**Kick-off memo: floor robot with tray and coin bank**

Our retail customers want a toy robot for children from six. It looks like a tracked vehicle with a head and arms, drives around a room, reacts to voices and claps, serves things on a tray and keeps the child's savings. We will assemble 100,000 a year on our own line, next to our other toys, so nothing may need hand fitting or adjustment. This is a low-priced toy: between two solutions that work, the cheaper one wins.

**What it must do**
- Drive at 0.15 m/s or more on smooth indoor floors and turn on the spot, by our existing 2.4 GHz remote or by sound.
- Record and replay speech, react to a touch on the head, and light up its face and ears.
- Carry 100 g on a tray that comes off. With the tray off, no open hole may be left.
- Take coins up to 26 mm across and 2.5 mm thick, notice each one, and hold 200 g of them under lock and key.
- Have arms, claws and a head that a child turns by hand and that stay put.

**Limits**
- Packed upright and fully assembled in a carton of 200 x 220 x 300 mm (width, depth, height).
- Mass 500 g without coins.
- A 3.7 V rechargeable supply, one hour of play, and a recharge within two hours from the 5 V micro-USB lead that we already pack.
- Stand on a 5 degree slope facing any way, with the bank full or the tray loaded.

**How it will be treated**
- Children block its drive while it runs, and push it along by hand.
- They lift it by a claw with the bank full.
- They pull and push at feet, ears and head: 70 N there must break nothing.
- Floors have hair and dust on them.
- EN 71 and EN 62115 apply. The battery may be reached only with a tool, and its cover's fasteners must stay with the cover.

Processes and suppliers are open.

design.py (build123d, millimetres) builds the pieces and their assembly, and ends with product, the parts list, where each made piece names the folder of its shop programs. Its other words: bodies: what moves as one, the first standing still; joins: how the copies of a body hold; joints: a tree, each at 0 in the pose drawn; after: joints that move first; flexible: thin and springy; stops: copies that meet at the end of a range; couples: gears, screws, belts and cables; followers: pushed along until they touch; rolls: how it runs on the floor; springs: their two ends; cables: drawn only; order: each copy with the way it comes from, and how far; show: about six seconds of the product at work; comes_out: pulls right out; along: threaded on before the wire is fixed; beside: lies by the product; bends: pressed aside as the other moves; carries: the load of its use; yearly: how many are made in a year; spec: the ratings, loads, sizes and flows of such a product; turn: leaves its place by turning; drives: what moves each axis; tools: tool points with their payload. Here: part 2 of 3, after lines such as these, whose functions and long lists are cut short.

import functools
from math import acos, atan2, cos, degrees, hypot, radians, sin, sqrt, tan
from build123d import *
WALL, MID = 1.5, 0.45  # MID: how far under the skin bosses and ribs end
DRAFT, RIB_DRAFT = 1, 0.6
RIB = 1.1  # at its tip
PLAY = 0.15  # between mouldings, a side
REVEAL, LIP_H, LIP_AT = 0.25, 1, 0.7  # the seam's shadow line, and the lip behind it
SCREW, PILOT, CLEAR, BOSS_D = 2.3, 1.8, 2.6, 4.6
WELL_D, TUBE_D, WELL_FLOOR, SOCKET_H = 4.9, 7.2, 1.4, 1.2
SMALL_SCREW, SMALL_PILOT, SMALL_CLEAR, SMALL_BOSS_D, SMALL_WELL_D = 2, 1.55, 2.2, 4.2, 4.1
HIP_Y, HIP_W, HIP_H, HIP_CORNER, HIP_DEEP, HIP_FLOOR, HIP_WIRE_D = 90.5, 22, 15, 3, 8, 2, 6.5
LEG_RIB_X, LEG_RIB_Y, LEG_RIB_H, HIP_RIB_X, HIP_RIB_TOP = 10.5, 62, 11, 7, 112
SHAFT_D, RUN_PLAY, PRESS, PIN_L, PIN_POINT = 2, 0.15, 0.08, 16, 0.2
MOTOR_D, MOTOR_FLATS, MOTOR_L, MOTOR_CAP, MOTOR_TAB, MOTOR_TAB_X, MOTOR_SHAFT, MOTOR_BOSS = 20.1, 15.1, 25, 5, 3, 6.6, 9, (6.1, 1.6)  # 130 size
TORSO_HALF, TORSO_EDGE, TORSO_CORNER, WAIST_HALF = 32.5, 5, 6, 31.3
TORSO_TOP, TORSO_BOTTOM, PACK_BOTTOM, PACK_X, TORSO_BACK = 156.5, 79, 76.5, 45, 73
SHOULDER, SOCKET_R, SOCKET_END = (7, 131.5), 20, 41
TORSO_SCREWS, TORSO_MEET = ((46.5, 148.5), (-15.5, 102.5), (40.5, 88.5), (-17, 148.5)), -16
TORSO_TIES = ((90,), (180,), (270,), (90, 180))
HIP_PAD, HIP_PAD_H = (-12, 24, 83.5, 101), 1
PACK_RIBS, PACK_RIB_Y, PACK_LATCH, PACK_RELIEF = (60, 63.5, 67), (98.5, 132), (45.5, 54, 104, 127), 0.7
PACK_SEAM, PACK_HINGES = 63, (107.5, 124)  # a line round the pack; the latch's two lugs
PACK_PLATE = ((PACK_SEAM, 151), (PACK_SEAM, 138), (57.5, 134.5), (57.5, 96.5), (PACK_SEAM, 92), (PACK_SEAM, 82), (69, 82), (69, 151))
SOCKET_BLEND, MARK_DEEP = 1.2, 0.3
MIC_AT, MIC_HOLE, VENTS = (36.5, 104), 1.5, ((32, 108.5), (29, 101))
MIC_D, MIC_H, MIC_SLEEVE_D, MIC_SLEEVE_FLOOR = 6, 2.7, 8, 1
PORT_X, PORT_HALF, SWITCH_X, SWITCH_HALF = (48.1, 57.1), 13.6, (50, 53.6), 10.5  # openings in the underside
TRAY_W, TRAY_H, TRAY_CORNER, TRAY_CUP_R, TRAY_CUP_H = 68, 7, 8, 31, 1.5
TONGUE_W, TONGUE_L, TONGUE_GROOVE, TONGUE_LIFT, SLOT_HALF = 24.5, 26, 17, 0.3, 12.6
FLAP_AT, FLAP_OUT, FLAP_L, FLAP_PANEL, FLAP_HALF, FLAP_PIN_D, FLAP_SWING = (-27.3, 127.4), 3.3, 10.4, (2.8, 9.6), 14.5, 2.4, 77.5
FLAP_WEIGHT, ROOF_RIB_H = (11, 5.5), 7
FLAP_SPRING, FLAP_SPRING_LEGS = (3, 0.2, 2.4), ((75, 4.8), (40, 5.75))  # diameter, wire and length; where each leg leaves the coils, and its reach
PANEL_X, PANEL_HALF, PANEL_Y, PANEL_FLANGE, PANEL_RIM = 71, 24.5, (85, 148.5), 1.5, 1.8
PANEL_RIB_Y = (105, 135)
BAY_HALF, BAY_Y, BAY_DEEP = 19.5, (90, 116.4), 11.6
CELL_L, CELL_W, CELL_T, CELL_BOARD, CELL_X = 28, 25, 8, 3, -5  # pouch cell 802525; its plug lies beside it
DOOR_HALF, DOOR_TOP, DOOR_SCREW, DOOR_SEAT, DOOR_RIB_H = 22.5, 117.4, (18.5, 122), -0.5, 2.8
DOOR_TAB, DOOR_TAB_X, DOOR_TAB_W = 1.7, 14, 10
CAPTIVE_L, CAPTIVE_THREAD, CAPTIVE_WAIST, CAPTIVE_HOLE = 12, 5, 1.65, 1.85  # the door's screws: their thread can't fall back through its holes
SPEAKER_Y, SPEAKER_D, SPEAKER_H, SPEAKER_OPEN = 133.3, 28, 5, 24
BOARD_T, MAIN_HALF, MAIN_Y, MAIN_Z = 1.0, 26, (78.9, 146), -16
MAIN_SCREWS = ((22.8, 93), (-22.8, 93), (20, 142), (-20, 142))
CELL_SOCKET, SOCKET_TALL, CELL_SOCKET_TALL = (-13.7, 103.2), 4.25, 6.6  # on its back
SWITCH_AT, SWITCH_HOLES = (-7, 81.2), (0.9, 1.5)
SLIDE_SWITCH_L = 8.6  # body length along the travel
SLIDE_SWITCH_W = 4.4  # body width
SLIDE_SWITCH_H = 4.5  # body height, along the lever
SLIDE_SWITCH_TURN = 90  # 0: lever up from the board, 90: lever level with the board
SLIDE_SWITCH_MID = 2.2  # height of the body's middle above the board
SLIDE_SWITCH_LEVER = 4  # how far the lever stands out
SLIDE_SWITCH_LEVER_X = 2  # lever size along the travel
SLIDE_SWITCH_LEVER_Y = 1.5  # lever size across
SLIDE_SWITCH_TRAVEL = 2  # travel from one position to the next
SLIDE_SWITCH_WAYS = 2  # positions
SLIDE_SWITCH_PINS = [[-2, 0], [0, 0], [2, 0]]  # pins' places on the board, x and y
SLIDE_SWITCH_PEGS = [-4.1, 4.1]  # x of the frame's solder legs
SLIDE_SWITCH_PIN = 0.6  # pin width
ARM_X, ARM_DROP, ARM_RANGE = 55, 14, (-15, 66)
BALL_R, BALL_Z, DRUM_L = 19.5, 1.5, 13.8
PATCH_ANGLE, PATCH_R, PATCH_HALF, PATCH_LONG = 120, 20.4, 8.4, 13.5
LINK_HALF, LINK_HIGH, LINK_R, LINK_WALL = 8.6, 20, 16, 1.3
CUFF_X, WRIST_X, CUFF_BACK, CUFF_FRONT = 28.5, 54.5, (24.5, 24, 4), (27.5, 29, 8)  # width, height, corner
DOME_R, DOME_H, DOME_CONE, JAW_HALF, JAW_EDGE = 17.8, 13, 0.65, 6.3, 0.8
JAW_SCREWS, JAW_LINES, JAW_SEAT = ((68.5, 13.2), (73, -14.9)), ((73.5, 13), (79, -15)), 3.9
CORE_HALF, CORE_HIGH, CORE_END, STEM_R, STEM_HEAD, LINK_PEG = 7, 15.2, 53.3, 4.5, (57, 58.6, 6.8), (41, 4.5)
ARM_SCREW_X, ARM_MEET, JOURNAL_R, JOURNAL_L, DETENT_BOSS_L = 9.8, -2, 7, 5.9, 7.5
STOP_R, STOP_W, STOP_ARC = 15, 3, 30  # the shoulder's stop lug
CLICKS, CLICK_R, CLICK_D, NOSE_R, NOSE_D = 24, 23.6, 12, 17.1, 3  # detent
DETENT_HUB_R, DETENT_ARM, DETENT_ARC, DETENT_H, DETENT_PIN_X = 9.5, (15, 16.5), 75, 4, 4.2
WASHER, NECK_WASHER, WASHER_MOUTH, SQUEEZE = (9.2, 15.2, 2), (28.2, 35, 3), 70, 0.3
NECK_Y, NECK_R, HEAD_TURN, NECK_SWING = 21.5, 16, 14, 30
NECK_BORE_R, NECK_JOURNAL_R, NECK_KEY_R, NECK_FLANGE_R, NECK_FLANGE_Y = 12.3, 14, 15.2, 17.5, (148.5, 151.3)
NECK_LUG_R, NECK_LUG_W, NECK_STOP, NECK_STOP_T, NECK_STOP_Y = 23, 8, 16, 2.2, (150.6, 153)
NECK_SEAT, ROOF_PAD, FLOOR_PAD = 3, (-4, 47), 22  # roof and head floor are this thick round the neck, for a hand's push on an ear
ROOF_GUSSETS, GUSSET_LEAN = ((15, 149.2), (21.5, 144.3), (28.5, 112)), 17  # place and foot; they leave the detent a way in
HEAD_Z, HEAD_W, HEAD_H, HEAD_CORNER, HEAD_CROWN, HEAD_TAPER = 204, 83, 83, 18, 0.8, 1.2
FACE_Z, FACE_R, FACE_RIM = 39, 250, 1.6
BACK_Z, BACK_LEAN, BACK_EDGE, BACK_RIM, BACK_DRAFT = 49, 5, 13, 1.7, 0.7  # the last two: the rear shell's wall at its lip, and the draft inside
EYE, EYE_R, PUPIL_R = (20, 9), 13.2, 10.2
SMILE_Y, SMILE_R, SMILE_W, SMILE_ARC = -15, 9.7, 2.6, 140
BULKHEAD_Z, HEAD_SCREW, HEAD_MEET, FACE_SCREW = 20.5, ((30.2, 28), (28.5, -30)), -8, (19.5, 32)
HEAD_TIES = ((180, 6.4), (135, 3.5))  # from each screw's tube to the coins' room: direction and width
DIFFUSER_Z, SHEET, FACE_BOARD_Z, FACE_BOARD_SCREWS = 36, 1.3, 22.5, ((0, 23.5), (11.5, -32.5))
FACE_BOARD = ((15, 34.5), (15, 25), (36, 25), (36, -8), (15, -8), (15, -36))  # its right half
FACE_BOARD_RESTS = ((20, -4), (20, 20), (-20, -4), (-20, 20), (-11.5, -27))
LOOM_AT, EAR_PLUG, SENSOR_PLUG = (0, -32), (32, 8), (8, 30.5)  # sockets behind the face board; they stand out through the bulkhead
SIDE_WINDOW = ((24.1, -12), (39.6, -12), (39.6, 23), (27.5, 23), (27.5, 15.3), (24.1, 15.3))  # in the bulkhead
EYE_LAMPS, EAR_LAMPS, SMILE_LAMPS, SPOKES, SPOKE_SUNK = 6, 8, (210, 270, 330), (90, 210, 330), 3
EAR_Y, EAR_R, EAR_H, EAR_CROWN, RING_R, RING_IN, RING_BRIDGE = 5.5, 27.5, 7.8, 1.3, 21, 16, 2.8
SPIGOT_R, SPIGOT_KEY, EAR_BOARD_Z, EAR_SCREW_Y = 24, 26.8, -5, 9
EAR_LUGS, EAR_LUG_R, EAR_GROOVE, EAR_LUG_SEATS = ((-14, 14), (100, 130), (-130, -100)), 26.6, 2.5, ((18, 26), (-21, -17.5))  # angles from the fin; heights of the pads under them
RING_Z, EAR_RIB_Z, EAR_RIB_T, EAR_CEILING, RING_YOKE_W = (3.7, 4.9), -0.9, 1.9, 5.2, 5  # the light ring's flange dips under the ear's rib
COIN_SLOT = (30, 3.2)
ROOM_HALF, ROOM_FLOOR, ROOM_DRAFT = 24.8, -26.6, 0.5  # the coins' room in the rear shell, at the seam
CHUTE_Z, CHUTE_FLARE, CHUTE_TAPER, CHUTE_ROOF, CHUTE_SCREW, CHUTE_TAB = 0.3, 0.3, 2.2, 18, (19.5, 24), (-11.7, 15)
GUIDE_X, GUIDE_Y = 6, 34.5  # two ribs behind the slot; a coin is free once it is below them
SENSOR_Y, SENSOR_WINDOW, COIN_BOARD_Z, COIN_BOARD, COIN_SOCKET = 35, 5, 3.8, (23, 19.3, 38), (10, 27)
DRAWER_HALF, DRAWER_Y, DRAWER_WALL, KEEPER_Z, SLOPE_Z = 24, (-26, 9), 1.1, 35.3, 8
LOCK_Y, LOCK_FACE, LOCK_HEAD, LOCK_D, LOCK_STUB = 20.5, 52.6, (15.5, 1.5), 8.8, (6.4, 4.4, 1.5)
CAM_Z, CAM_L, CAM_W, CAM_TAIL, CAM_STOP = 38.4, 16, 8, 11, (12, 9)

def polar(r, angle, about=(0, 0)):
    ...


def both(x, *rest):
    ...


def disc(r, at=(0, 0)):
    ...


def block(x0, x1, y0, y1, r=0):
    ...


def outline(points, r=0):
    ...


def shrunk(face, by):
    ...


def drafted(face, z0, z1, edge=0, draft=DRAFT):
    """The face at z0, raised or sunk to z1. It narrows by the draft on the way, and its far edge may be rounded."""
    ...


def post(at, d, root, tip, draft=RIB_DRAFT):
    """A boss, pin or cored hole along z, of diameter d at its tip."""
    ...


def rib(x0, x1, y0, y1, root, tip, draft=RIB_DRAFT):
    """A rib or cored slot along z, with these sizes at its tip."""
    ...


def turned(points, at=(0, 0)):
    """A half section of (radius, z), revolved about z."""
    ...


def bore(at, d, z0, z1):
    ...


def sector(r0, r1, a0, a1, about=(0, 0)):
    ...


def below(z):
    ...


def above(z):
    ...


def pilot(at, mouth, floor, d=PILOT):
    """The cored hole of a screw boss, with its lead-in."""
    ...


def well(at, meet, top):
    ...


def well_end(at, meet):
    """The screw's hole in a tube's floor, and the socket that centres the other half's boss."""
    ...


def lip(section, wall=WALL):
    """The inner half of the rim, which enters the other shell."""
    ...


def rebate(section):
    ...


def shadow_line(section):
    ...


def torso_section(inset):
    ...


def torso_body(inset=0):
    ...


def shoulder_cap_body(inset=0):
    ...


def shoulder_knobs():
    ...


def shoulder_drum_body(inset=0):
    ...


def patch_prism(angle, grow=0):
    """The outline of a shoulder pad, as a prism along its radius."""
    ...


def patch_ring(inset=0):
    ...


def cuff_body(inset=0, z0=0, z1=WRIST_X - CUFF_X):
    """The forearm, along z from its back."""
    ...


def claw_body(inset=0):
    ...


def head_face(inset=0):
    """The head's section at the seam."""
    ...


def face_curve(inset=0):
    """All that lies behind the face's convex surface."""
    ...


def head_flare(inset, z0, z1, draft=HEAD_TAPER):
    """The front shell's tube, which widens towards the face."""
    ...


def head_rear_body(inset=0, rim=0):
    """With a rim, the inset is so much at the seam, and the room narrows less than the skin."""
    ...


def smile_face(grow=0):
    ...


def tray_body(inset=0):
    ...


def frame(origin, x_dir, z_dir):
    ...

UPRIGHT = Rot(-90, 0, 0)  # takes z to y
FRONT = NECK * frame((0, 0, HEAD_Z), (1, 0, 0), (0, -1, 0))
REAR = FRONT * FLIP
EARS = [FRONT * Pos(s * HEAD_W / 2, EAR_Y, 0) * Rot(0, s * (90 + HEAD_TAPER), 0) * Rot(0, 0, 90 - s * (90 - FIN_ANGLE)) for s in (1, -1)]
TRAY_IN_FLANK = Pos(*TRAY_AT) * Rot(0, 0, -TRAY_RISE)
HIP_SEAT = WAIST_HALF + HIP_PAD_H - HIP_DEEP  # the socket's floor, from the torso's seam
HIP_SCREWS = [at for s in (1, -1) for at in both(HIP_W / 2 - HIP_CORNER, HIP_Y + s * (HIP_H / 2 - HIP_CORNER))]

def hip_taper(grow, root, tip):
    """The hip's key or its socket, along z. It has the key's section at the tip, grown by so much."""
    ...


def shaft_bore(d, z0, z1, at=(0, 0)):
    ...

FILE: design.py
def make_motor_shaft():
    with BuildPart() as shaft:
        add(bore((0, 0), SHAFT_D, -2.5, MOTOR_SHAFT))  # sold with a knurled end; drawn smooth
        chamfer(shaft.edges().group_by(Axis.Z)[-1], 0.2)
    return shaft.part


# ---------------------------------------------------------------- torso

TORSO_IN, WAIST_IN = TORSO_HALF - WALL, WAIST_HALF - WALL
SLEEVE_END = SOCKET_END + 0.2 - JOURNAL_L + 0.1
MIC_POCKET = MIC_H + MIC_SLEEVE_FLOOR


def torso_notches():
    """Where neck, tray and back panel pass the seam."""
    slot = TRAY_IN_FLANK * drafted(block(-6, 4.5, -TRAY_H - 0.2, TONGUE_LIFT + 0.15), -LIP_H - 1, SLOT_HALF, draft=RIB_DRAFT)
    neck = Solid.make_cylinder(NECK_JOURNAL_R + PLAY, 10, Plane((NECK_Y, TORSO_TOP - NECK_SEAT - 1, 0), z_dir=(0, 1, 0)))
    back = drafted(block(TORSO_BACK - 3, TORSO_BACK + 6, PANEL_Y[0] - 0.35, PANEL_Y[1] + 0.35), -LIP_H - 1, PANEL_HALF + PLAY, draft=RIB_DRAFT)
    return [slot, neck, back]


def underside_notch(span, half):
    return drafted(block(*span, PACK_BOTTOM - 6, PACK_BOTTOM + 3), -LIP_H - 1, half)


def torso_wells():
    return [well(at, TORSO_MEET, TORSO_HALF + 1) for at in TORSO_SCREWS]


def torso_ties(tip):
    """Ribs from the screws' tubes and bosses to the nearest walls."""
    tie = rib(0, 17, -SHEET / 2, SHEET / 2, TORSO_HALF, tip)
    return [Pos(*at) * Rot(0, 0, toward) * tie for at, ways in zip(TORSO_SCREWS, TORSO_TIES) for toward in ways]


def stop_arc(start, end, width, about=(0, 0)):
    with BuildSketch() as sketch:
        SlotArc(Edge.make_circle(STOP_R, Plane((*about, 0)), start, end), width)
    return sketch.face()


def stop_slot():
    """The shoulder's lug runs in this slot, whose ends are its stops."""
    play = 0.25
    beyond = STOP_ARC / 2 - degrees(play / STOP_R)
    slot = stop_arc(ARM_DROP - ARM_RANGE[1] - beyond, ARM_DROP - ARM_RANGE[0] + beyond, STOP_W + 2 * play, SHOULDER)
    return drafted(slot, SOCKET_END - WALL - 0.5, SOCKET_END + 1, draft=0)


def hip_pocket():
    mouth = WAIST_HALF + HIP_PAD_H
    lead_in = drafted(block(-HIP_W / 2 - 0.7, HIP_W / 2 + 0.7, HIP_Y - HIP_H / 2 - 0.7, HIP_Y + HIP_H / 2 + 0.7, HIP_CORNER + 0.7), mouth + 0.1, mouth - 0.7, draft=45)
    return hip_taper(0.05, TORSO_HALF + 1, HIP_SEAT) + lead_in


def neck_ramps():
    """Under the roof, along the seam and round the neck's notch. They press the sponge washer down as the halves close."""
    low, high, r = TORSO_TOP - NECK_SEAT - 0.3, NECK_FLANGE_Y[1] + NECK_WASHER[2] + 0.1, NECK_JOURNAL_R + PLAY
    with BuildPart() as ramps:
        with BuildSketch(Plane.YZ.offset(NECK_Y)):
            add(outline([(low, -LIP_H), (high, -LIP_H), (high, 0.1), (low, 0.1 + 1.5 * (high - low))]))
        extrude(amount=NECK_WASHER[1] / 2 + 0.5, both=True)
        add(Pos(NECK_Y, 0) * UPRIGHT * turned([(0, low), (r + high - low - 0.1, low), (r - 0.1, high), (0, high)]))
    return ramps.part


def pack_seam():
    """The line that carries the edge of the pack's plate over roof and underside."""
    ends = ((PACK_PLATE[0][1], HEAD_Z), (0, PACK_PLATE[5][1]))
    return [rib(PACK_SEAM - 0.5, PACK_SEAM, *span, TORSO_HALF + 1, -LIP_H) - torso_body(MARK_DEEP) - below(0) for span in ends]


def click_ring():
    """The waves in the shoulder's socket. Their flanks slope 24 degrees, so the detent's noses ride over them both ways."""
    mouth, valley = TORSO_IN + 0.1, SOCKET_R - WALL
    with BuildSketch() as waves:
        Circle(valley)
        with PolarLocations(CLICK_R, CLICKS, start_angle=ARM_DROP + 180 / CLICKS):
            Circle(CLICK_D / 2, mode=Mode.SUBTRACT)
    lead_in = turned([(0, mouth), (valley - 0.1, mouth), (valley - 1.3, mouth + 0.9), (0, mouth + 0.9)])
    return Pos(*SHOULDER) * (bore((0, 0), 2 * valley + 1, mouth, SOCKET_END) - drafted(waves.face(), mouth, SOCKET_END, draft=RIB_DRAFT) - lead_in)


def torso_fittings():
    """Ribs and bosses that both halves have."""
    stop_z = (NECK_LUG_W / 2 + NECK_STOP * sin(radians(NECK_SWING))) / cos(radians(NECK_SWING))
    roof, web = (TONGUE_GROOVE - 1.5, TONGUE_GROOVE + 1.8), (TONGUE_GROOVE - RIB / 2, TONGUE_GROOVE + RIB / 2)
    hip_back, hip_side = HIP_SEAT - HIP_FLOOR, HIP_W / 2 + 0.95
    floor, gusset_z = -TRAY_H - 0.13, NECK_FLANGE_R + 0.8
    slope = Pos(0, NECK_FLANGE_Y[0], gusset_z) * Rot(-GUSSET_LEAN, 0, 0) * below(0)
    return [
        TRAY_IN_FLANK * rib(1, TONGUE_L - 1.5, floor - RIB, floor, TORSO_HALF, 0.1),  # the tongue's guide
        TRAY_IN_FLANK * rib(*roof, TONGUE_LIFT + 0.1, TONGUE_LIFT + 0.1 + RIB, TORSO_HALF, 0.1),
        TRAY_IN_FLANK * rib(*web, floor - 0.5, TONGUE_LIFT + 0.6, TORSO_HALF, SLOT_HALF),
        TRAY_IN_FLANK * rib(*web, TONGUE_LIFT + 0.8, TONGUE_LIFT + RIB + ROOF_RIB_H, TORSO_HALF, 0.1),
        TRAY_IN_FLANK * rib(*web, 0.12, 1, TORSO_HALF, 0.1),  # the tray's weight lifts its groove onto this bead
        post(FLAP_AT, FLAP_PIN_D + 2, TORSO_HALF, FLAP_HALF + 0.2),
        TRAY_IN_FLANK * rib(9.5, 13, FLAP_OUT + 0.2, FLAP_OUT + 0.2 + RIB, TORSO_HALF, FLAP_HALF - 3),  # the open flap's stop
        rib(NECK_Y - NECK_STOP, NECK_Y - NECK_STOP + NECK_STOP_T, NECK_STOP_Y[0], TORSO_TOP, TORSO_HALF, stop_z),
        rib(*ROOF_PAD, TORSO_TOP - NECK_SEAT, TORSO_TOP, TORSO_HALF, 0.1),
        *[rib(x - SHEET / 2, x + SHEET / 2, foot, TORSO_TOP, TORSO_HALF, gusset_z) - slope for x, foot in ROOF_GUSSETS],
        *[rib(PANEL_X - 8, PANEL_X - WALL - 0.1, y, y + RIB, TORSO_HALF, PANEL_HALF - 1) for y in PANEL_RIB_Y],
        post(SHOULDER, 2 * (JOURNAL_R + WALL), SOCKET_END, SLEEVE_END),
        click_ring(),
        hip_taper(WALL + 0.05, TORSO_HALF, hip_back),  # the hip's socket, tied to shoulder and floor
        *[rib(x - RIB / 2, x + RIB / 2, PACK_BOTTOM, HIP_RIB_TOP, TORSO_HALF, hip_back) for x in (HIP_RIB_X, -HIP_RIB_X)],
        *[rib(x - RIB / 2, x + RIB / 2, PACK_BOTTOM, HIP_Y - 1, TORSO_HALF, 0.1) for x in (hip_side, -hip_side)],
    ]


@functools.cache
def torso_shell():
    with BuildPart() as shell:
        add(torso_body())
        add(drafted(block(*HIP_PAD, 2), WAIST_HALF - 0.5, WAIST_HALF + HIP_PAD_H, draft=10))
        add(drafted(outline(PACK_PLATE, 0.8), TORSO_HALF - 0.6, TORSO_HALF + PACK_RELIEF, draft=15))
        add(drafted(block(*PACK_LATCH, 1.5), TORSO_HALF - 0.5, TORSO_HALF + 2 * PACK_RELIEF, 0.5, draft=10))
        add([drafted(block(x - 1.1, x + 1.1, *PACK_RIB_Y, 1), TORSO_HALF, TORSO_HALF + PACK_RELIEF + 0.8, 0.5, draft=5) for x in PACK_RIBS])
        add([drafted(block(PACK_LATCH[1] - 1, PACK_LATCH[1] + 2.2, y - 0.9, y + 0.9, 0.6), TORSO_HALF - 0.5, TORSO_HALF + PACK_RELIEF + 0.3, draft=10) for y in PACK_HINGES])
        add(drafted(disc(SOCKET_R + 2 * SOCKET_BLEND, SHOULDER), WAIST_HALF - 0.3, TORSO_HALF + 2 * SOCKET_BLEND, draft=33))
        add([torso_body(WALL), *pack_seam()], mode=Mode.SUBTRACT)
    return shell.part


def torso_holes():
    return [
        turned([(0, SLEEVE_END - 1), (JOURNAL_R + 0.1, SLEEVE_END - 1), (JOURNAL_R + 0.16, SOCKET_END - 0.4), (JOURNAL_R + 0.5, SOCKET_END), (0, SOCKET_END)], SHOULDER),
        stop_slot(), hip_pocket(), neck_ramps(), pilot(FLAP_AT, FLAP_HALF + 0.2, TORSO_IN - 1.5, FLAP_PIN_D + 0.25),
        bore((0, HIP_Y), HIP_WIRE_D, HIP_SEAT - HIP_FLOOR, HIP_SEAT), *[bore(at, CLEAR, HIP_SEAT - HIP_FLOOR, HIP_SEAT) for at in HIP_SCREWS],
    ]


def make_torso_left():
    with BuildPart() as shell:
        add(torso_fittings())
        add([post(at, BOSS_D, TORSO_HALF, -TORSO_MEET - SOCKET_H) for at in TORSO_SCREWS] + torso_ties(0.5 - TORSO_MEET))
        add(post(MIC_AT, MIC_SLEEVE_D + 2.4, TORSO_HALF, WAIST_IN - MIC_POCKET))
        add(torso_body(MID), mode=Mode.INTERSECT)
        add(torso_shell())
        add(torso_holes(), mode=Mode.SUBTRACT)
        add([pilot(at, -TORSO_MEET - SOCKET_H, WAIST_IN) for at in TORSO_SCREWS], mode=Mode.SUBTRACT)
        add([post(MIC_AT, MIC_SLEEVE_D - 0.2, WAIST_IN - MIC_POCKET - 1, WAIST_IN), *[bore(at, MIC_HOLE, WAIST_IN, TORSO_HALF) for at in (MIC_AT, *VENTS)]], mode=Mode.SUBTRACT)
        add(rebate(torso_section), mode=Mode.SUBTRACT)
        add([*torso_notches(), underside_notch(PORT_X, PORT_HALF)], mode=Mode.SUBTRACT)  # for a micro-USB B plug's grip
    return shell.part


def make_torso_right():
    with BuildPart() as shell:
        add(torso_fittings())
        add([post(at, TUBE_D, TORSO_HALF, TORSO_MEET) for at in TORSO_SCREWS] + torso_ties(0.5))
        add(torso_body(MID) + below(0), mode=Mode.INTERSECT)
        add(torso_shell())
        add(torso_holes(), mode=Mode.SUBTRACT)
        add(torso_wells(), mode=Mode.SUBTRACT)
        add([bore(at, MIC_HOLE, WAIST_HALF - MARK_DEEP, TORSO_HALF) for at in (MIC_AT, *VENTS)], mode=Mode.SUBTRACT)  # blind on this side
        add([well_end(at, TORSO_MEET) for at in TORSO_SCREWS], mode=Mode.SUBTRACT)
        add(shadow_line(torso_section), mode=Mode.SUBTRACT)
        add(lip(torso_section) - drafted(block(NECK_Y - NECK_R, NECK_Y + NECK_R, NECK_FLANGE_Y[0], HEAD_Z), 0, -2, draft=0))
        add([*torso_notches(), underside_notch(SWITCH_X, SWITCH_HALF)], mode=Mode.SUBTRACT)  # for the power switch
        mirror(about=Plane.YZ, mode=Mode.REPLACE)
    return shell.part


def make_tray():
    with BuildPart() as tray:
        add([rib(x - RIB / 2, x + RIB / 2, -0.7 * TRAY_W, end, 0, -TRAY_H + 0.6) for x, end in both(4, TONGUE_L) + both((TONGUE_W - WALL) / 2, 1)])  # stiffeners
        add(tray_body(MID), mode=Mode.INTERSECT)
        add(tray_body() - tray_body(WALL))
        add(drafted(block(-TONGUE_W, TONGUE_W, TONGUE_GROOVE - 1.1, TONGUE_GROOVE + 1.1), 0.1, -0.4, draft=30), mode=Mode.SUBTRACT)
    return tray.part


def make_chest_flap():
    """It hangs from its pins along x and shuts the slot when the tray is out."""
    with BuildPart() as flap:
        add(drafted(block(-FLAP_HALF, FLAP_HALF, -FLAP_L, 0), 0, WALL))
        add(drafted(block(-SLOT_HALF + 0.25, SLOT_HALF - 0.25, -FLAP_PANEL[1], -FLAP_PANEL[0]), WALL, FLAP_OUT))
        add(drafted(block(-SLOT_HALF + 1.7, SLOT_HALF - 1.7, WALL - FLAP_PANEL[1], -WALL - FLAP_PANEL[0]), 0, FLAP_OUT - WALL), mode=Mode.SUBTRACT)
        add(rib(-FLAP_WEIGHT[0], FLAP_WEIGHT[0], -FLAP_PANEL[1], WALL - 0.1 - FLAP_PANEL[1], 0, -FLAP_WEIGHT[1]))  # its weight presses the flap shut
        add(drafted(block(FLAP_HALF - FLAP_SPRING[2] - 0.2, FLAP_HALF + 1, -FLAP_SPRING[0] / 2 - 0.4, 1), -1, WALL + 1, draft=0), mode=Mode.SUBTRACT)  # bares the left pin for the spring
        with Locations(Rot(0, 90, 0)):
            Cylinder(FLAP_PIN_D / 2, 2 * FLAP_HALF + 7)
    return flap.part


def make_flap_spring():
    """One leg lies on the open flap, the other against the chest's wall."""
    # 0.2 N mm with the flap shut, 0.42 with the tray in; its 11 coils are drawn as a tube
    d, wire, length = FLAP_SPRING
    with BuildPart() as spring:
        add(bore((0, 0), d, 0, length) - bore((0, 0), d - 2 * wire, 0, length))
        for (angle, reach), turn, z in zip(FLAP_SPRING_LEGS, (-90, 90), (wire, length - wire)):
            add(Solid.make_cylinder(0.45 * wire, reach, Plane((*polar((d - wire) / 2, angle), z), z_dir=(*polar(1, angle + turn), 0))))
    return spring.part


def door_face():
    x, low, (ear_x, ear_y) = DOOR_HALF, PANEL_Y[0] + 0.1, DOOR_SCREW
    half = [(x, low), (x, ear_y + 4), (ear_x - 4, ear_y + 4), (ear_x - 4, DOOR_TOP)]
    return outline([*half, *((-x, y) for x, y in reversed(half))], 1)


def bay(inset=0):
    """The cell's bay, or with an inset its wall."""
    return drafted(block(-BAY_HALF - inset, BAY_HALF + inset, BAY_Y[0] - inset, BAY_Y[1] + inset, 1 + inset), 0, -BAY_DEEP - inset)


def speaker_dome(inset=0):
    return drafted(disc(SPEAKER_OPEN / 2 + WALL - inset, (0, SPEAKER_Y)), -WALL, PANEL_RIM - inset, draft=3)


DOOR_SCREWS = both(*DOOR_SCREW)
DOOR_FLOOR = DOOR_SEAT - WELL_FLOOR
DOOR_THREAD = DOOR_SEAT - CAPTIVE_L + CAPTIVE_THREAD  # where the screws' thread begins
DOOR_BOSS_END = DOOR_SEAT - CAPTIVE_L - 0.6


def door_pockets():
    return [post(at, TUBE_D + 0.4, 0.2, DOOR_FLOOR) + post(at, CLEAR, 0, DOOR_THREAD) for at in DOOR_SCREWS]


def door_wells():
    return [post(at, WELL_D, WALL + 1, DOOR_SEAT) for at in DOOR_SCREWS]


def make_back_panel():
    """. It carries cell, speaker and main board."""
    (low, high), cell_end = PANEL_Y, CELL_X + CELL_L / 2 + 0.4
    grille = [(0, SPEAKER_Y)] + [polar(r, 360 * k / n, (0, SPEAKER_Y)) for r, n in ((4.5, 6), (9, 12)) for k in range(n)]
    with BuildPart() as panel:
        add(drafted(block(-PANEL_HALF - PANEL_FLANGE, PANEL_HALF + PANEL_FLANGE, low - PANEL_FLANGE, high + PANEL_FLANGE, 1), 0, -WALL))
        add(drafted(block(-PANEL_HALF, PANEL_HALF, low, high), 0, PANEL_RIM) - drafted(block(-DOOR_HALF - 0.3, DOOR_HALF + 0.3, low - 1, high - WALL), PANEL_RIM, 0))
        add([bay(SHEET), speaker_dome()])
        add(post((0, SPEAKER_Y), SPEAKER_D + 2.6, -WALL, -WALL - 1.5) - bore((0, SPEAKER_Y), SPEAKER_D + 0.2, -WALL, -WALL - 2))
        add([post(at, BOSS_D, -1, MAIN_Z) for at in MAIN_SCREWS])
        add([post(at, d, -1, end) for at in DOOR_SCREWS for d, end in ((BOSS_D + 0.2, DOOR_BOSS_END), (TUBE_D + 2.6, DOOR_FLOOR - SHEET))])
        add([bay(), speaker_dome(WALL), *door_pockets()], mode=Mode.SUBTRACT)
        add([rib(cell_end, cell_end + RIB, y - 0.5 * s, y + 3 * s, -BAY_DEEP - 0.5, -DOOR_RIB_H - 0.5) for y, s in zip(BAY_Y, (1, -1))])  # the cell's stops
        add([pilot(at, MAIN_Z, -WALL) for at in MAIN_SCREWS] + [pilot(at, DOOR_THREAD, DOOR_BOSS_END) for at in DOOR_SCREWS], mode=Mode.SUBTRACT)
        add([bore(at, 2.8, 0, PANEL_RIM) for at in grille], mode=Mode.SUBTRACT)
        add(Pos(-CELL_SOCKET[0], CELL_SOCKET[1]) * drafted(block(-4.3, 4.3, -7, 7, 1), -BAY_DEEP + 1, -BAY_DEEP - 2, draft=0), mode=Mode.SUBTRACT)  # for the cell's plug
        add([drafted(block(x - DOOR_TAB_W / 2 - 0.3, x + DOOR_TAB_W / 2 + 0.3, low - 3, low + DOOR_TAB + 1.7), 0, -WALL, draft=0) for x in (DOOR_TAB_X, -DOOR_TAB_X)], mode=Mode.SUBTRACT)  # for the door's tabs
    return panel.part


def make_battery_door():
    """A tab or a screw holds each corner, and a frame of ribs enters the bay."""
    frame_face = block(0.4 - BAY_HALF, BAY_HALF - 0.4, BAY_Y[0] + 0.4, BAY_Y[1] - 0.4, 1.5)
    with BuildPart() as door:
        add(drafted(door_face(), 0, WALL))
        add(drafted(frame_face, 0, -DOOR_RIB_H) - drafted(shrunk(frame_face, RIB), -DOOR_RIB_H, 0))
        add([rib(x - RIB / 2, x + RIB / 2, BAY_Y[0] + 1, BAY_Y[1] - 1, 0, -DOOR_RIB_H) for x in (BAY_HALF / 3, -BAY_HALF / 3)])  # they keep the cell down
        add([drafted(block(x - DOOR_TAB_W / 2, x + DOOR_TAB_W / 2, PANEL_Y[0] - DOOR_TAB + 0.2, PANEL_Y[0] + WALL), 0.1, -RIB) for x in (DOOR_TAB_X, -DOOR_TAB_X)])
        add([post(at, TUBE_D, 0, DOOR_FLOOR) for at in DOOR_SCREWS])
        add(door_wells() + [shaft_bore(CAPTIVE_HOLE, DOOR_FLOOR, DOOR_SEAT, at) for at in DOOR_SCREWS], mode=Mode.SUBTRACT)
    return door.part


def make_cell():
    with BuildPart() as cell:
        with Locations((-CELL_BOARD / 2, 0, CELL_T / 2)):
            Box(CELL_L - CELL_BOARD, CELL_W, CELL_T)
        fillet(cell.edges().filter_by(Axis.X), CELL_T * 0.3)
        with Locations(((CELL_L - CELL_BOARD) / 2, 0, CELL_T / 2)):
            Box(CELL_BOARD, CELL_W - 1.5, CELL_T * 0.8)  # protection board under tape
    return cell.part


def make_speaker():
    r = SPEAKER_D / 2
    with BuildPart() as speaker:
        add(turned([(0, -0.8), (5, -1.8), (SPEAKER_OPEN / 2, -0.5), (SPEAKER_OPEN / 2, 0), (r, 0), (r, -1.1), (11.7, -1.1), (11, -3.1), (6.75, -3.1), (6.75, -SPEAKER_H), (0, -SPEAKER_H)]))
        add(rib(-2.6, 2.6, -10.7, -7.1, -3, -3.8, 0))  # solder pads
    return speaker.part


def make_microphone():
    with BuildPart() as capsule:
        add(drafted(disc(MIC_D / 2), 0, MIC_H, 0.25, draft=0))
        add([bore(at, 1.3, 0, -0.2) for at in both(1.1, 0)])  # solder pads
    return capsule.part


def make_microphone_sleeve():
    outer, inner = MIC_SLEEVE_D / 2, MIC_D / 2 - 0.1
    with BuildPart() as sleeve:
        add(turned([(inner, 0), (outer, 0), (outer, MIC_POCKET - 0.4), (outer - 0.4, MIC_POCKET), (1, MIC_POCKET), (1, MIC_H), (inner, MIC_H)]))
    return sleeve.part


def board(face, screw_holes, pin_holes=()):
    with BuildPart() as laminate:
        add(drafted(face, 0, BOARD_T, draft=0))
        add([bore(at, CLEAR, 0, BOARD_T) for at in screw_holes] + [bore(at, d, 0, BOARD_T) for at, d in pin_holes], mode=Mode.SUBTRACT)
    return laminate.part


def make_main_board():
    (x, y), (pin_d, peg_d) = SWITCH_AT, SWITCH_HOLES
    pins = [((x + dx, y + dy), pin_d) for dx, dy in SLIDE_SWITCH_PINS] + [((x + dx, y), peg_d) for dx in SLIDE_SWITCH_PEGS]
    return board(block(-MAIN_HALF, MAIN_HALF, *MAIN_Y, 2), MAIN_SCREWS, pins)


def make_slide_switch_body():
    run = SLIDE_SWITCH_TRAVEL * (SLIDE_SWITCH_WAYS - 1)
    with BuildPart() as body:
        with Locations(Location((0, 0, SLIDE_SWITCH_MID), (SLIDE_SWITCH_TURN, 0, 0))):
            Box(SLIDE_SWITCH_L - 0.4, SLIDE_SWITCH_W - 0.4, SLIDE_SWITCH_H)  # base
            with Locations((0, 0, 0.4)):
                Box(SLIDE_SWITCH_L, SLIDE_SWITCH_W, SLIDE_SWITCH_H - 0.8)  # steel frame folded round it
            with Locations((0, 0, SLIDE_SWITCH_H / 2)):
                Box(SLIDE_SWITCH_LEVER_X + run + 0.2, SLIDE_SWITCH_LEVER_Y + 0.2, 2, mode=Mode.SUBTRACT)
        with Locations(*[(x, y, -1.2) for x, y in SLIDE_SWITCH_PINS]):
            Box(SLIDE_SWITCH_PIN, 0.4, 4)
        for x in SLIDE_SWITCH_PEGS:
            with Locations((x, 0, -1)):
                Box(0.3, 1.1, 4)
    return body.part


def make_slide_switch_lever():
    with BuildPart() as lever:  # drawn at the -x end of its travel
        with Locations(Location((-SLIDE_SWITCH_TRAVEL * (SLIDE_SWITCH_WAYS - 1) / 2, 0, SLIDE_SWITCH_MID), (SLIDE_SWITCH_TURN, 0, 0))):
            with Locations((0, 0, SLIDE_SWITCH_H / 2 - 0.95)):
                Box(SLIDE_SWITCH_LEVER_X, SLIDE_SWITCH_LEVER_Y, SLIDE_SWITCH_LEVER + 0.95, align=(Align.CENTER, Align.CENTER, Align.MIN))
    return lever.part


# ---------------------------------------------------------------- arms

ARM_SCREWS = both(ARM_SCREW_X, 0)
JOURNAL_END = DRUM_L + JOURNAL_L

def link_neck(inset=0):
    return drafted(block(0, CUFF_X - inset, inset - LINK_HIGH / 2, LINK_HIGH / 2 - inset), 0, LINK_HALF - inset, 2.2 - inset)


def shoulder_windows():
    """Where the link and its two pads come through the shoulder."""
    return [drafted(block(8, CUFF_X + 5, -LINK_HIGH / 2 - PLAY, LINK_HIGH / 2 + PLAY), 0, LINK_HALF + 0.05, 2.2), *[patch_prism(s * PATCH_ANGLE, 0.1) for s in (1, -1)]]


def stem(inset=0):
    """Half of the headed stem on which the claw turns."""
    x0, x1, r = STEM_HEAD
    section = [(CORE_END - 2, STEM_R - inset), (x1, STEM_R - inset)] if inset else [(CORE_END - 1, STEM_R), (x0, STEM_R), (x0 + 0.05, r), (x1 - 0.4, r), (x1 - 0.05, r - 0.6), (x1, STEM_R - 1)]
    with BuildPart() as half:
        with BuildSketch():
            add(outline([(section[0][0], 0), *section, (x1, 0)]))
        revolve(axis=Axis.X, revolution_arc=180)
    return half.solid()


@functools.cache
def link_body(inset=0):
    with BuildPart() as body:
        add(drafted(disc(LINK_R - inset), 0, LINK_HALF - inset, 2 - inset))
        add([patch_ring(inset) & patch_prism(s * PATCH_ANGLE, -inset) for s in (1, -1)])
        add(link_neck(inset))
        add(drafted(block(CUFF_X - 5, CORE_END - inset, inset - CORE_HIGH / 2, CORE_HIGH / 2 - inset), 0, CORE_HALF - inset, 2 - inset))
        add(stem(inset * WALL / LINK_WALL))  # the stem has the full wall
    return body.part


def make_arm_link():
    """One half; two of them pin into each other."""
    x, y = LINK_PEG
    with BuildPart() as link:
        add(link_body())
        add(link_body(LINK_WALL), mode=Mode.SUBTRACT)
        add([post((x, y + 0.5), 3, CORE_HALF - 1, 0), bore((x, y), 1.9, 0, -2.5), post((x, -y), 4.2, CORE_HALF - 1, 0)])
        add(pilot((x, -y), 0, CORE_HALF - WALL, 2.15), mode=Mode.SUBTRACT)
        add([bore(at, TUBE_D + 0.4, LINK_HALF - 3, LINK_HALF + 1) for at in ARM_SCREWS], mode=Mode.SUBTRACT)
    return link.part


def make_shoulder_cap():
    with BuildPart() as cap:
        add([post(at, BOSS_D, BALL_R, -ARM_MEET - SOCKET_H) for at in ARM_SCREWS])
        add(shoulder_cap_body(MID), mode=Mode.INTERSECT)
        add(shoulder_cap_body().fuse(*shoulder_knobs()) - shoulder_cap_body(WALL) - shoulder_windows())
        add([pilot(at, -ARM_MEET - SOCKET_H, BALL_R - 4) for at in ARM_SCREWS], mode=Mode.SUBTRACT)
    return cap.part


def drum_wells():
    return [well(at, ARM_MEET, DRUM_L) for at in ARM_SCREWS]


def journal(inset=0):
    return post((0, 0), 2 * (JOURNAL_R - inset), DRUM_L - 2, JOURNAL_END - inset)


def make_shoulder_drum():
    with BuildPart() as drum:
        add([shoulder_drum_body(), journal()])
        chamfer(drum.edges().group_by(Axis.Z)[-1], 0.4)
        add([shoulder_drum_body(WALL), journal(WALL), *shoulder_windows()], mode=Mode.SUBTRACT)
        add([post(at, TUBE_D, DRUM_L - 1, ARM_MEET) for at in ARM_SCREWS])
        add(post((0, 0), BOSS_D, JOURNAL_END - 1, JOURNAL_END - DETENT_BOSS_L))  # for the detent's screw
        add(drafted(stop_arc(180 - STOP_ARC / 2, 180 + STOP_ARC / 2, STOP_W), DRUM_L - 0.5, DRUM_L + 2.2, draft=RIB_DRAFT))
        add(drum_wells(), mode=Mode.SUBTRACT)
        add([well_end(at, ARM_MEET) for at in ARM_SCREWS] + [pilot((0, 0), JOURNAL_END, JOURNAL_END - DETENT_BOSS_L)], mode=Mode.SUBTRACT)
        add([bore((0, y), 2.1, JOURNAL_END - WALL, JOURNAL_END) for y in (DETENT_PIN_X, -DETENT_PIN_X)], mode=Mode.SUBTRACT)
    return drum.part


def make_detent():
    """. Two bows, each with a nose at both ends, click over the waves in the torso's socket at about 70 mN m either way.
    It is drawn free: fitted, each nose is pressed in by 0.6. The hub keeps the arm in."""
    with BuildPart() as detent:
        add(drafted(disc(DETENT_HUB_R), 0, WALL))
        for spoke in (90, 270):
            add(drafted(sector(DETENT_HUB_R - 1, DETENT_ARM[0] + 0.5, spoke - 12, spoke + 12), 0, WALL, draft=0))
            add(drafted(sector(*DETENT_ARM, spoke - DETENT_ARC - 4, spoke + DETENT_ARC + 4), 0, DETENT_H, draft=RIB_DRAFT))
            add([post(polar(NOSE_R, spoke + s * DETENT_ARC), NOSE_D - 0.07, 0, DETENT_H) for s in (1, -1)])
        add([bore((0, y), 1.9, 0, -WALL) for y in (DETENT_PIN_X, -DETENT_PIN_X)])
        add(bore((0, 0), CLEAR, 0, WALL), mode=Mode.SUBTRACT)
    return detent.part


def washer(inside, outside, thickness):
    with BuildPart() as ring:
        with BuildSketch():
            add(sector(inside / 2, outside / 2, WASHER_MOUTH / 2, 360 - WASHER_MOUTH / 2))
        extrude(amount=thickness, dir=(0, 0, 1))
    return ring.part


def make_friction_washer():
    return washer(*WASHER)


def make_neck_washer():
    return washer(*NECK_WASHER)


def cuff_reliefs():
    """The raised panel on each side of the forearm, and the band along its top and bottom."""
    length, reliefs = WRIST_X - CUFF_X, []
    for turn, back, front, half, start in ((0, CUFF_BACK[0], CUFF_FRONT[0], 7, 4), (90, CUFF_BACK[1], CUFF_FRONT[1], 4.5, 0)):
        flare = degrees(atan2(front - back, 2 * length))
        panel = drafted(block(-half, half, start, length + 5, 2 if start else 0), -0.5, 0.6, draft=25)
        wall = Pos(back / 2, 0, 0) * Rot(0, flare, 0) * frame((0, 0, 0), (0, 1, 0), (1, 0, 0))
        reliefs += [Rot(0, 0, turn + k) * wall * panel for k in (0, 180)]
    return reliefs


def make_forearm():
    length = WRIST_X - CUFF_X
    with BuildPart() as cuff:
        add([rib(-RIB / 2, RIB / 2, s * (CORE_HIGH / 2 + 0.25), s * CUFF_FRONT[1], WALL, length - 4) for s in (1, -1)])  # they centre it on the link
        add(cuff_body(MID), mode=Mode.INTERSECT)
        add(cuff_body().fuse(*cuff_reliefs()) - cuff_body(WALL, WALL, length + 1) - [below(0), above(length)])
        add(drafted(block(-CORE_HALF - 0.1, CORE_HALF + 0.1, -CORE_HIGH / 2 - 0.05, CORE_HIGH / 2 + 0.05, 1.5), 0, WALL, draft=0), mode=Mode.SUBTRACT)
    return cuff.part


def stem_hole():
    return Solid.make_cylinder(STEM_R + PLAY, 10, Plane((WRIST_X - 7, 0, 0), z_dir=(1, 0, 0)))


def washer_ramps():
    """Inside the claw's back, along the seam and round the stem's hole. They squeeze the sponge washer as the halves close."""
    start, rise, r = STEM_HEAD[0] - WASHER[2] - 0.05, 1, STEM_R + PLAY - 0.05
    with BuildPart() as ramps:
        with BuildSketch(Plane.XZ):
            add(outline([(start, -1), (start + rise, -1), (start + rise, 1.5 * rise), (start, 0)]))
        extrude(amount=WASHER[1] / 2 + 0.4, both=True)
        add(Solid.make_cone(r, r + rise, rise, Plane((start, 0, 0), z_dir=(1, 0, 0))))
    return ramps.part


def jaw_wells():
    return [post(at, SMALL_WELL_D, JAW_HALF + 1, JAW_SEAT) for at in JAW_SCREWS]


def claw_half(screwed, mirrored):
    meet = JAW_SEAT - SOCKET_H
    with BuildPart() as claw:
        add(claw_body())
        add([drafted(block(x - 0.5, x + 0.5, y - 9, y + 9), JAW_HALF + 0.1, JAW_HALF - 0.3, draft=20) for x, y in JAW_LINES], mode=Mode.SUBTRACT)
        add(claw_body(WALL), mode=Mode.SUBTRACT)
        if screwed:
            add([post(at, SMALL_WELL_D + 2.1, JAW_HALF - 1, meet - 0.8) for at in JAW_SCREWS])
            add(jaw_wells(), mode=Mode.SUBTRACT)
            add([bore(at, SMALL_CLEAR, 0, JAW_SEAT) for at in JAW_SCREWS] + [bore(at, SMALL_BOSS_D + 0.25, 0, meet) for at in JAW_SCREWS], mode=Mode.SUBTRACT)
        else:
            add([post(at, SMALL_BOSS_D, JAW_HALF - 1, -meet) for at in JAW_SCREWS])
            add([pilot(at, -meet, JAW_HALF - WALL, SMALL_PILOT) for at in JAW_SCREWS], mode=Mode.SUBTRACT)
        add([stem_hole(), washer_ramps()], mode=Mode.SUBTRACT)
        if mirrored:
            mirror(about=Plane.XZ, mode=Mode.REPLACE)
    return claw.part


def make_left_claw_outer():
    return claw_half(False, True)


def make_left_claw_inner():
    return claw_half(True, False)


def make_right_claw_outer():
    return claw_half(False, False)


def make_right_claw_inner():
    return claw_half(True, True)


# ---------------------------------------------------------------- neck and head

HEAD_FLOOR = HEAD_Z - HEAD_H / 2
NECK_TOP = HEAD_FLOOR + NECK_SEAT + 1.85
HEAD_SCREWS = both(*HEAD_SCREW[0]) + both(*HEAD_SCREW[1])
FACE_SCREWS = both(*FACE_SCREW) + both(FACE_SCREW[0], -FACE_SCREW[1])
BULKHEAD_FRONT = BULKHEAD_Z + SHEET
FACE_BOSS_END = FACE_BOARD_Z - 6.6
EYES = both(*EYE)


def neck_key(y0, y1, play=0):
    """The octagon by which the head turns the neck."""
    return UPRIGHT * drafted(outline([polar(NECK_KEY_R + play, 45 * k) for k in range(8)]), y0, y1, draft=0)


def neck_bore():
    return UPRIGHT * post((0, 0), 2 * NECK_BORE_R, NECK_TOP, NECK_FLANGE_Y[0], RIB_DRAFT)


def make_neck():
    (low, ring), journal_r, flange = NECK_FLANGE_Y, NECK_JOURNAL_R, NECK_FLANGE_R
    with BuildPart() as neck:
        add(UPRIGHT * turned([(0, low), (NECK_BORE_R, low), (flange, low + 0.2), (flange, ring - 0.06), (journal_r, ring + 0.04), (journal_r, TORSO_TOP), (NECK_R, TORSO_TOP + 0.06), (NECK_R, HEAD_FLOOR + 1), (0, HEAD_FLOOR + 1)]))
        add(Pos(0, HEAD_FLOOR - 0.02) * Rot(0, 0, HEAD_TAPER) * UPRIGHT * turned([(0, 0.5), (journal_r, 0), (NECK_R + 1, -0.1), (NECK_R + 1, 3), (0, 3)]), mode=Mode.SUBTRACT)  # the head's floor slopes
        add(neck_key(HEAD_FLOOR - 1, NECK_TOP - 1))
        add(UPRIGHT * turned([(0, NECK_TOP - WALL - 0.4), (journal_r, NECK_TOP - WALL - 0.05), (flange - 0.5, NECK_TOP - WALL + 0.05), (flange - 0.5, NECK_TOP - 0.2), (NECK_BORE_R, NECK_TOP), (0, NECK_TOP)]))
        lug = block(-NECK_LUG_R, -flange + 1.5, low + 0.22, ring - 0.07) + block(-NECK_LUG_R, -flange - 0.2, low + 1, NECK_STOP_Y[1])
        add([drafted(lug.face(), 0, s * NECK_LUG_W / 2) for s in (1, -1)])  # stop lug
        key = drafted(block(-flange, -NECK_BORE_R + 1, ring - 0.5, ring + 1), 0, NECK_WASHER[0] / 2 * sin(radians(WASHER_MOUTH / 2)) - 0.1)
        add((key + key.mirror(Plane.XY)) & UPRIGHT * bore((0, 0), 2 * flange - 0.6, low, TORSO_TOP))  # it stands in the washer's mouth and turns it
        add(neck_bore(), mode=Mode.SUBTRACT)
    return neck.part


def spigot_face(grow=0):
    """The ear's spigot, with a point opposite the fin that keys it."""
    r, tip = SPIGOT_R + grow, SPIGOT_KEY + grow
    corner = polar(r, 180 - degrees(acos(r / tip)))
    with BuildSketch() as sketch:
        with BuildLine():
            Polyline(corner, (-tip, 0), (corner[0], -corner[1]))
            ThreePointArc(corner, (r, 0), (corner[0], -corner[1]))
        make_face()
    return sketch.face()


def head_notches(shell):
    """Seats of the ears and the neck, in the frame of either shell."""
    ears = [shell.inverse() * ear * drafted(spigot_face(0.12), EAR_BOARD_Z - 0.3, 6, draft=0) for ear in EARS]
    return [*ears, neck_key(-HEAD_H / 2 - 6, -HEAD_H / 2 + NECK_SEAT + 1, 0.12)]


def floor_pad(root):
    return rib(-FLOOR_PAD, FLOOR_PAD, MID - HEAD_H / 2, NECK_SEAT - HEAD_H / 2, root, 0.1)


def coin_slot():
    return drafted(block(-COIN_SLOT[0] / 2, COIN_SLOT[0] / 2, HEAD_H / 2 - 3, HEAD_H / 2 + 6), -LIP_H - 1, COIN_SLOT[1])


def coin_room(grow, root, tip, top=HEAD_H, draft=ROOM_DRAFT):
    """The room that the drawer runs in, grown by so much at the root, and narrowing towards the tip."""
    return drafted(block(-ROOM_HALF - grow, ROOM_HALF + grow, ROOM_FLOOR - grow, top + grow, 1 + grow), root, tip, draft=draft)


def make_head_front():
    (loom_x, loom_y), (sensor_x, sensor_y) = LOOM_AT, SENSOR_PLUG
    windows = [block(loom_x - 8, loom_x + 8, loom_y - 5, loom_y + 3.5, 1), block(-sensor_x - 6.5, sensor_x + 6.5, sensor_y - 3.3, sensor_y + 6, 1)]
    windows += [outline([(s * x, y) for x, y in SIDE_WINDOW]) for s in (1, -1)]
    with BuildPart() as shell:
        add(head_flare(0, 0, FACE_Z + 1))
        add(face_curve(), mode=Mode.INTERSECT)
        add(head_flare(WALL, BULKHEAD_FRONT, FACE_Z + 1), mode=Mode.SUBTRACT)
        add(drafted(head_face(WALL), 0, BULKHEAD_Z, draft=RIB_DRAFT), mode=Mode.SUBTRACT)  # the bulkhead ends the coins' room
        add([floor_pad(BULKHEAD_Z + 1), *[post(at, BOSS_D, BULKHEAD_Z + 1, -HEAD_MEET - SOCKET_H) for at in HEAD_SCREWS]])
        add([post(at, BOSS_D, BULKHEAD_Z + 1, COIN_BOARD_Z) for at in both(*CHUTE_SCREW)])
        add([post(at, BOSS_D, BULKHEAD_Z + 1, tip) for at in FACE_BOARD_SCREWS for tip in (FACE_BOARD_Z, FACE_BOSS_END)])
        add([post(at, 2, BULKHEAD_Z + 1, FACE_BOARD_Z) for at in FACE_BOARD_RESTS])
        add([pilot(at, -HEAD_MEET - SOCKET_H, BULKHEAD_Z) for at in HEAD_SCREWS] + [pilot(at, COIN_BOARD_Z, BULKHEAD_Z) for at in both(*CHUTE_SCREW)], mode=Mode.SUBTRACT)
        add([pilot(at, FACE_BOARD_Z, FACE_BOSS_END + 1) for at in FACE_BOARD_SCREWS] + [bore(at, CLEAR, BULKHEAD_Z, BULKHEAD_FRONT) for at in FACE_SCREWS], mode=Mode.SUBTRACT)
        add([drafted(window, BULKHEAD_Z, BULKHEAD_FRONT, draft=0) for window in windows], mode=Mode.SUBTRACT)
        add(rebate(head_face), mode=Mode.SUBTRACT)
        add(head_notches(FRONT), mode=Mode.SUBTRACT)
    return shell.part


def head_wells():
    return [well(at, HEAD_MEET, BACK_Z + 4) for at in HEAD_SCREWS]


def drawer_opening():
    return drafted(block(-DRAWER_HALF - 0.3, DRAWER_HALF + 0.3, DRAWER_Y[0] - 0.3, DRAWER_Y[1] + 0.3, 1), BACK_Z + 5, BACK_Z - 7, draft=RIB_DRAFT)


LOCK_SEAT = LOCK_FACE - 0.2 - LOCK_HEAD[1] - WASHER[2] * (1 - SQUEEZE) + 0.1
CAM_FLOOR = CAM_Z - LOCK_STUB[2] - SHEET


def lock_recess():
    return post((0, LOCK_Y), LOCK_HEAD[0] + 0.3, LOCK_FACE + 1, LOCK_SEAT)


def make_head_rear():
    """The back of the head, with the coins' room and the lock."""
    side, (stop_x, stop_y) = CAM_W / 2 + 0.03, CAM_STOP
    gaps = block(-NECK_KEY_R - 1, NECK_KEY_R + 1, -HEAD_H, 0), block(-HEAD_W, HEAD_W, EAR_Y - SPIGOT_R - 1, EAR_Y + SPIGOT_R + 1)  # in the lip
    with BuildPart() as shell:
        add([post(at, TUBE_D, BACK_Z + 4, HEAD_MEET) for at in HEAD_SCREWS])
        add([Pos(s * x, y) * Rot(0, 0, 90 + s * (toward - 90)) * rib(0, TUBE_D, -wide / 2, wide / 2, BACK_Z + 4, CHUTE_Z)
             for (x, y), (toward, wide) in zip(HEAD_SCREW, HEAD_TIES) for s in (1, -1)])
        add(coin_room(SHEET + (BACK_Z + 4) * tan(radians(ROOM_DRAFT)), BACK_Z + 4, CHUTE_Z))
        add(coin_room(0, CHUTE_Z, BACK_Z + 4), mode=Mode.SUBTRACT)
        add([rib(x - SHEET / 2, x + SHEET / 2, GUIDE_Y, HEAD_H / 2, BACK_Z + 4, COIN_SLOT[1] + 0.2, ROOM_DRAFT) for x in (GUIDE_X, -GUIDE_X)])
        add([rib(s * (HEAD_W / 2 - EAR_GROOVE + 0.1), s * HEAD_W / 2, *span, BACK_Z, 0.4, HEAD_TAPER) for span in EAR_LUG_SEATS for s in (1, -1)])
        add(floor_pad(BACK_Z))
        add(rib(side, stop_x + SHEET / 2, LOCK_Y + stop_y - SHEET / 2, LOCK_Y + stop_y + SHEET / 2, BACK_Z + 4, CAM_FLOOR + 0.2))  # the cam's stops take its push end on
        add(rib(stop_x - SHEET / 2, stop_x + SHEET / 2, LOCK_Y + side, LOCK_Y + stop_y, BACK_Z + 4, CAM_FLOOR + 0.2))
        add(post((0, LOCK_Y), LOCK_D + 3.4, BACK_Z + 4, CAM_Z + 0.1))
        add(post((0, LOCK_Y), LOCK_HEAD[0] + 3.3, BACK_Z + 4, LOCK_SEAT - WALL))
        add(head_rear_body(MID) + below(0), mode=Mode.INTERSECT)
        add(head_rear_body() - head_rear_body(WALL, BACK_RIM))
        add(drafted(disc(LOCK_HEAD[0] / 2 + 2, (0, LOCK_Y)), LOCK_SEAT, LOCK_FACE, 0.6, draft=3))
        add([lock_recess(), post((0, LOCK_Y), LOCK_D + 0.4, LOCK_SEAT + 1, CAM_Z), drawer_opening()], mode=Mode.SUBTRACT)
        add(head_wells(), mode=Mode.SUBTRACT)
        add([well_end(at, HEAD_MEET) for at in HEAD_SCREWS], mode=Mode.SUBTRACT)
        add(shadow_line(head_face), mode=Mode.SUBTRACT)
        add(lip(head_face, BACK_RIM) - [drafted(gap, 0, -2, draft=0) for gap in gaps])
        add([*head_notches(REAR), coin_slot()], mode=Mode.SUBTRACT)
    return shell.part


def make_face_panel():
    with BuildPart() as panel:
        add(drafted(head_face(FACE_RIM - FACE_Z * tan(radians(HEAD_TAPER)) + 0.1), FACE_Z - 8, FACE_Z + 1, draft=0))
        add(face_curve(), mode=Mode.INTERSECT)
        add(face_curve(WALL), mode=Mode.SUBTRACT)
        add([post(at, BOSS_D, FACE_Z - 2.9, BULKHEAD_FRONT) for at in FACE_SCREWS])
        add([post(at, 2.5, FACE_Z - 1.2, DIFFUSER_Z) for at in ((0, 17), *both(10, -10))])  # they bear on the diffuser
        add([pilot(at, BULKHEAD_FRONT, FACE_Z - 4) for at in FACE_SCREWS], mode=Mode.SUBTRACT)
        add([bore(at, 2 * EYE_R, DIFFUSER_Z - 1, FACE_Z) for at in EYES] + [drafted(smile_face(), DIFFUSER_Z - 1, FACE_Z, draft=0)], mode=Mode.SUBTRACT)
    return panel.part


def light_plate():
    """The outline of diffuser and baffle: round both eyes and down to the smile."""
    x, top, low, chin = EYE[0] + EYE_R + 2, EYE[1] + EYE_R + 2, EYE[1] - EYE_R - 2, SMILE_Y - SMILE_R - 3.3
    return outline([(-x, top), (-x, low), (-14, low), (-14, chin), (14, chin), (14, low), (x, low), (x, top)], 5)


def eye_openings():
    return [post(at, 2 * PUPIL_R, DIFFUSER_Z - SHEET, FACE_Z + 1, DRAFT) for at in EYES]


def make_diffuser():
    with BuildPart() as diffuser:
        add([post(at, 2 * (EYE_R - PLAY - 0.05), DIFFUSER_Z, FACE_Z + 1) for at in EYES] + [drafted(smile_face(-PLAY), DIFFUSER_Z, FACE_Z + 1, draft=RIB_DRAFT)])
        add(face_curve(0.02), mode=Mode.INTERSECT)
        add(drafted(light_plate(), DIFFUSER_Z - SHEET, DIFFUSER_Z))
        add(eye_openings(), mode=Mode.SUBTRACT)
    return diffuser.part


BAFFLE_Z = DIFFUSER_Z - SHEET


def pupils(inset=0):
    with BuildPart() as body:
        add([post(at, 2 * (PUPIL_R - PLAY - inset), BAFFLE_Z - SHEET, FACE_Z + 1, DRAFT) for at in EYES])
        add(face_curve(inset), mode=Mode.INTERSECT)
    return body.part


def over_spokes(shape):
    return [Pos(*at) * Rot(0, 0, angle) * shape for at in EYES for angle in SPOKES]


def spoke_dips():
    """The spokes that carry a pupil dip under the eye's ring, so that they throw no shadow on it."""
    return over_spokes(rib(PUPIL_R + 0.45, EYE_R - 0.15, -0.8, 0.8, BAFFLE_Z - SHEET + 0.1, BAFFLE_Z - SHEET - SPOKE_SUNK))


def make_baffle():
    """It masks the middle of each eye, and its wells keep the lights apart. Each pupil stands on the board on three legs."""
    back, board_face = BAFFLE_Z - SHEET, FACE_BOARD_Z + BOARD_T + 0.05
    smile_well = block(-12.7, 12.7, SMILE_Y - SMILE_R - 2.9, SMILE_Y + 2.2, 3)
    with BuildPart() as baffle:
        add([drafted(light_plate(), back, BAFFLE_Z), pupils()])
        add([post(at, 2 * (EYE_R + 1.3), back, board_face) - post(at, 2 * (EYE_R + 0.1), board_face, back, DRAFT) for at in EYES])
        add(drafted(smile_well, back, board_face, draft=RIB_DRAFT) - drafted(shrunk(smile_well, 1.1), board_face, back, draft=RIB_DRAFT))
        add(pupils(SHEET), mode=Mode.SUBTRACT)
        add(over_spokes(rib(PUPIL_R, EYE_R + 0.7, -0.5, 0.5, back, back - SPOKE_SUNK - WALL)))
        add(over_spokes(rib(PUPIL_R - 1.1, PUPIL_R + 0.15, -0.7, 0.7, back, board_face)))
        add([post(at, 2 * EYE_R, BAFFLE_Z, back) - post(at, 2 * (PUPIL_R + 0.3), back, BAFFLE_Z) for at in EYES] + spoke_dips(), mode=Mode.SUBTRACT)
        add(drafted(smile_face(), back, BAFFLE_Z, draft=0), mode=Mode.SUBTRACT)
    return baffle.part


def make_face_board():
    return board(outline([*FACE_BOARD, *((-x, y) for x, y in reversed(FACE_BOARD))], 2), FACE_BOARD_SCREWS)


EAR_SCREWS = [(0, EAR_SCREW_Y), (0, -EAR_SCREW_Y)]


def ring_arcs(z0, z1, play=0):
    """The two halves of an ear's light, between its bridges."""
    ring = post((0, 0), 2 * (RING_R - play), z0, z1) - post((0, 0), 2 * (RING_IN + play), z1, z0)
    return ring - rib(-EAR_R, EAR_R, -RING_BRIDGE / 2 - play, RING_BRIDGE / 2 + play, z1, z0)


def ear_rib(play=0):
    """It runs under both bridges and ties the middle of the ear to the spigot."""
    return rib(0.5 - SPIGOT_R, SPIGOT_R - 0.5, -EAR_RIB_T / 2 - play, EAR_RIB_T / 2 + play, EAR_H - 0.5, EAR_RIB_Z - play)


def ear_lug(r0, r1, span, root, tip):
    """A stretch of a drafted ring about the ear's axis."""
    ring = post((0, 0), 2 * r1, root, tip) - post((0, 0), 2 * r0, tip, root)
    return ring & drafted(outline([(0, 0), *(polar(2 * r1, angle) for angle in span)]), root, tip, draft=RIB_DRAFT)
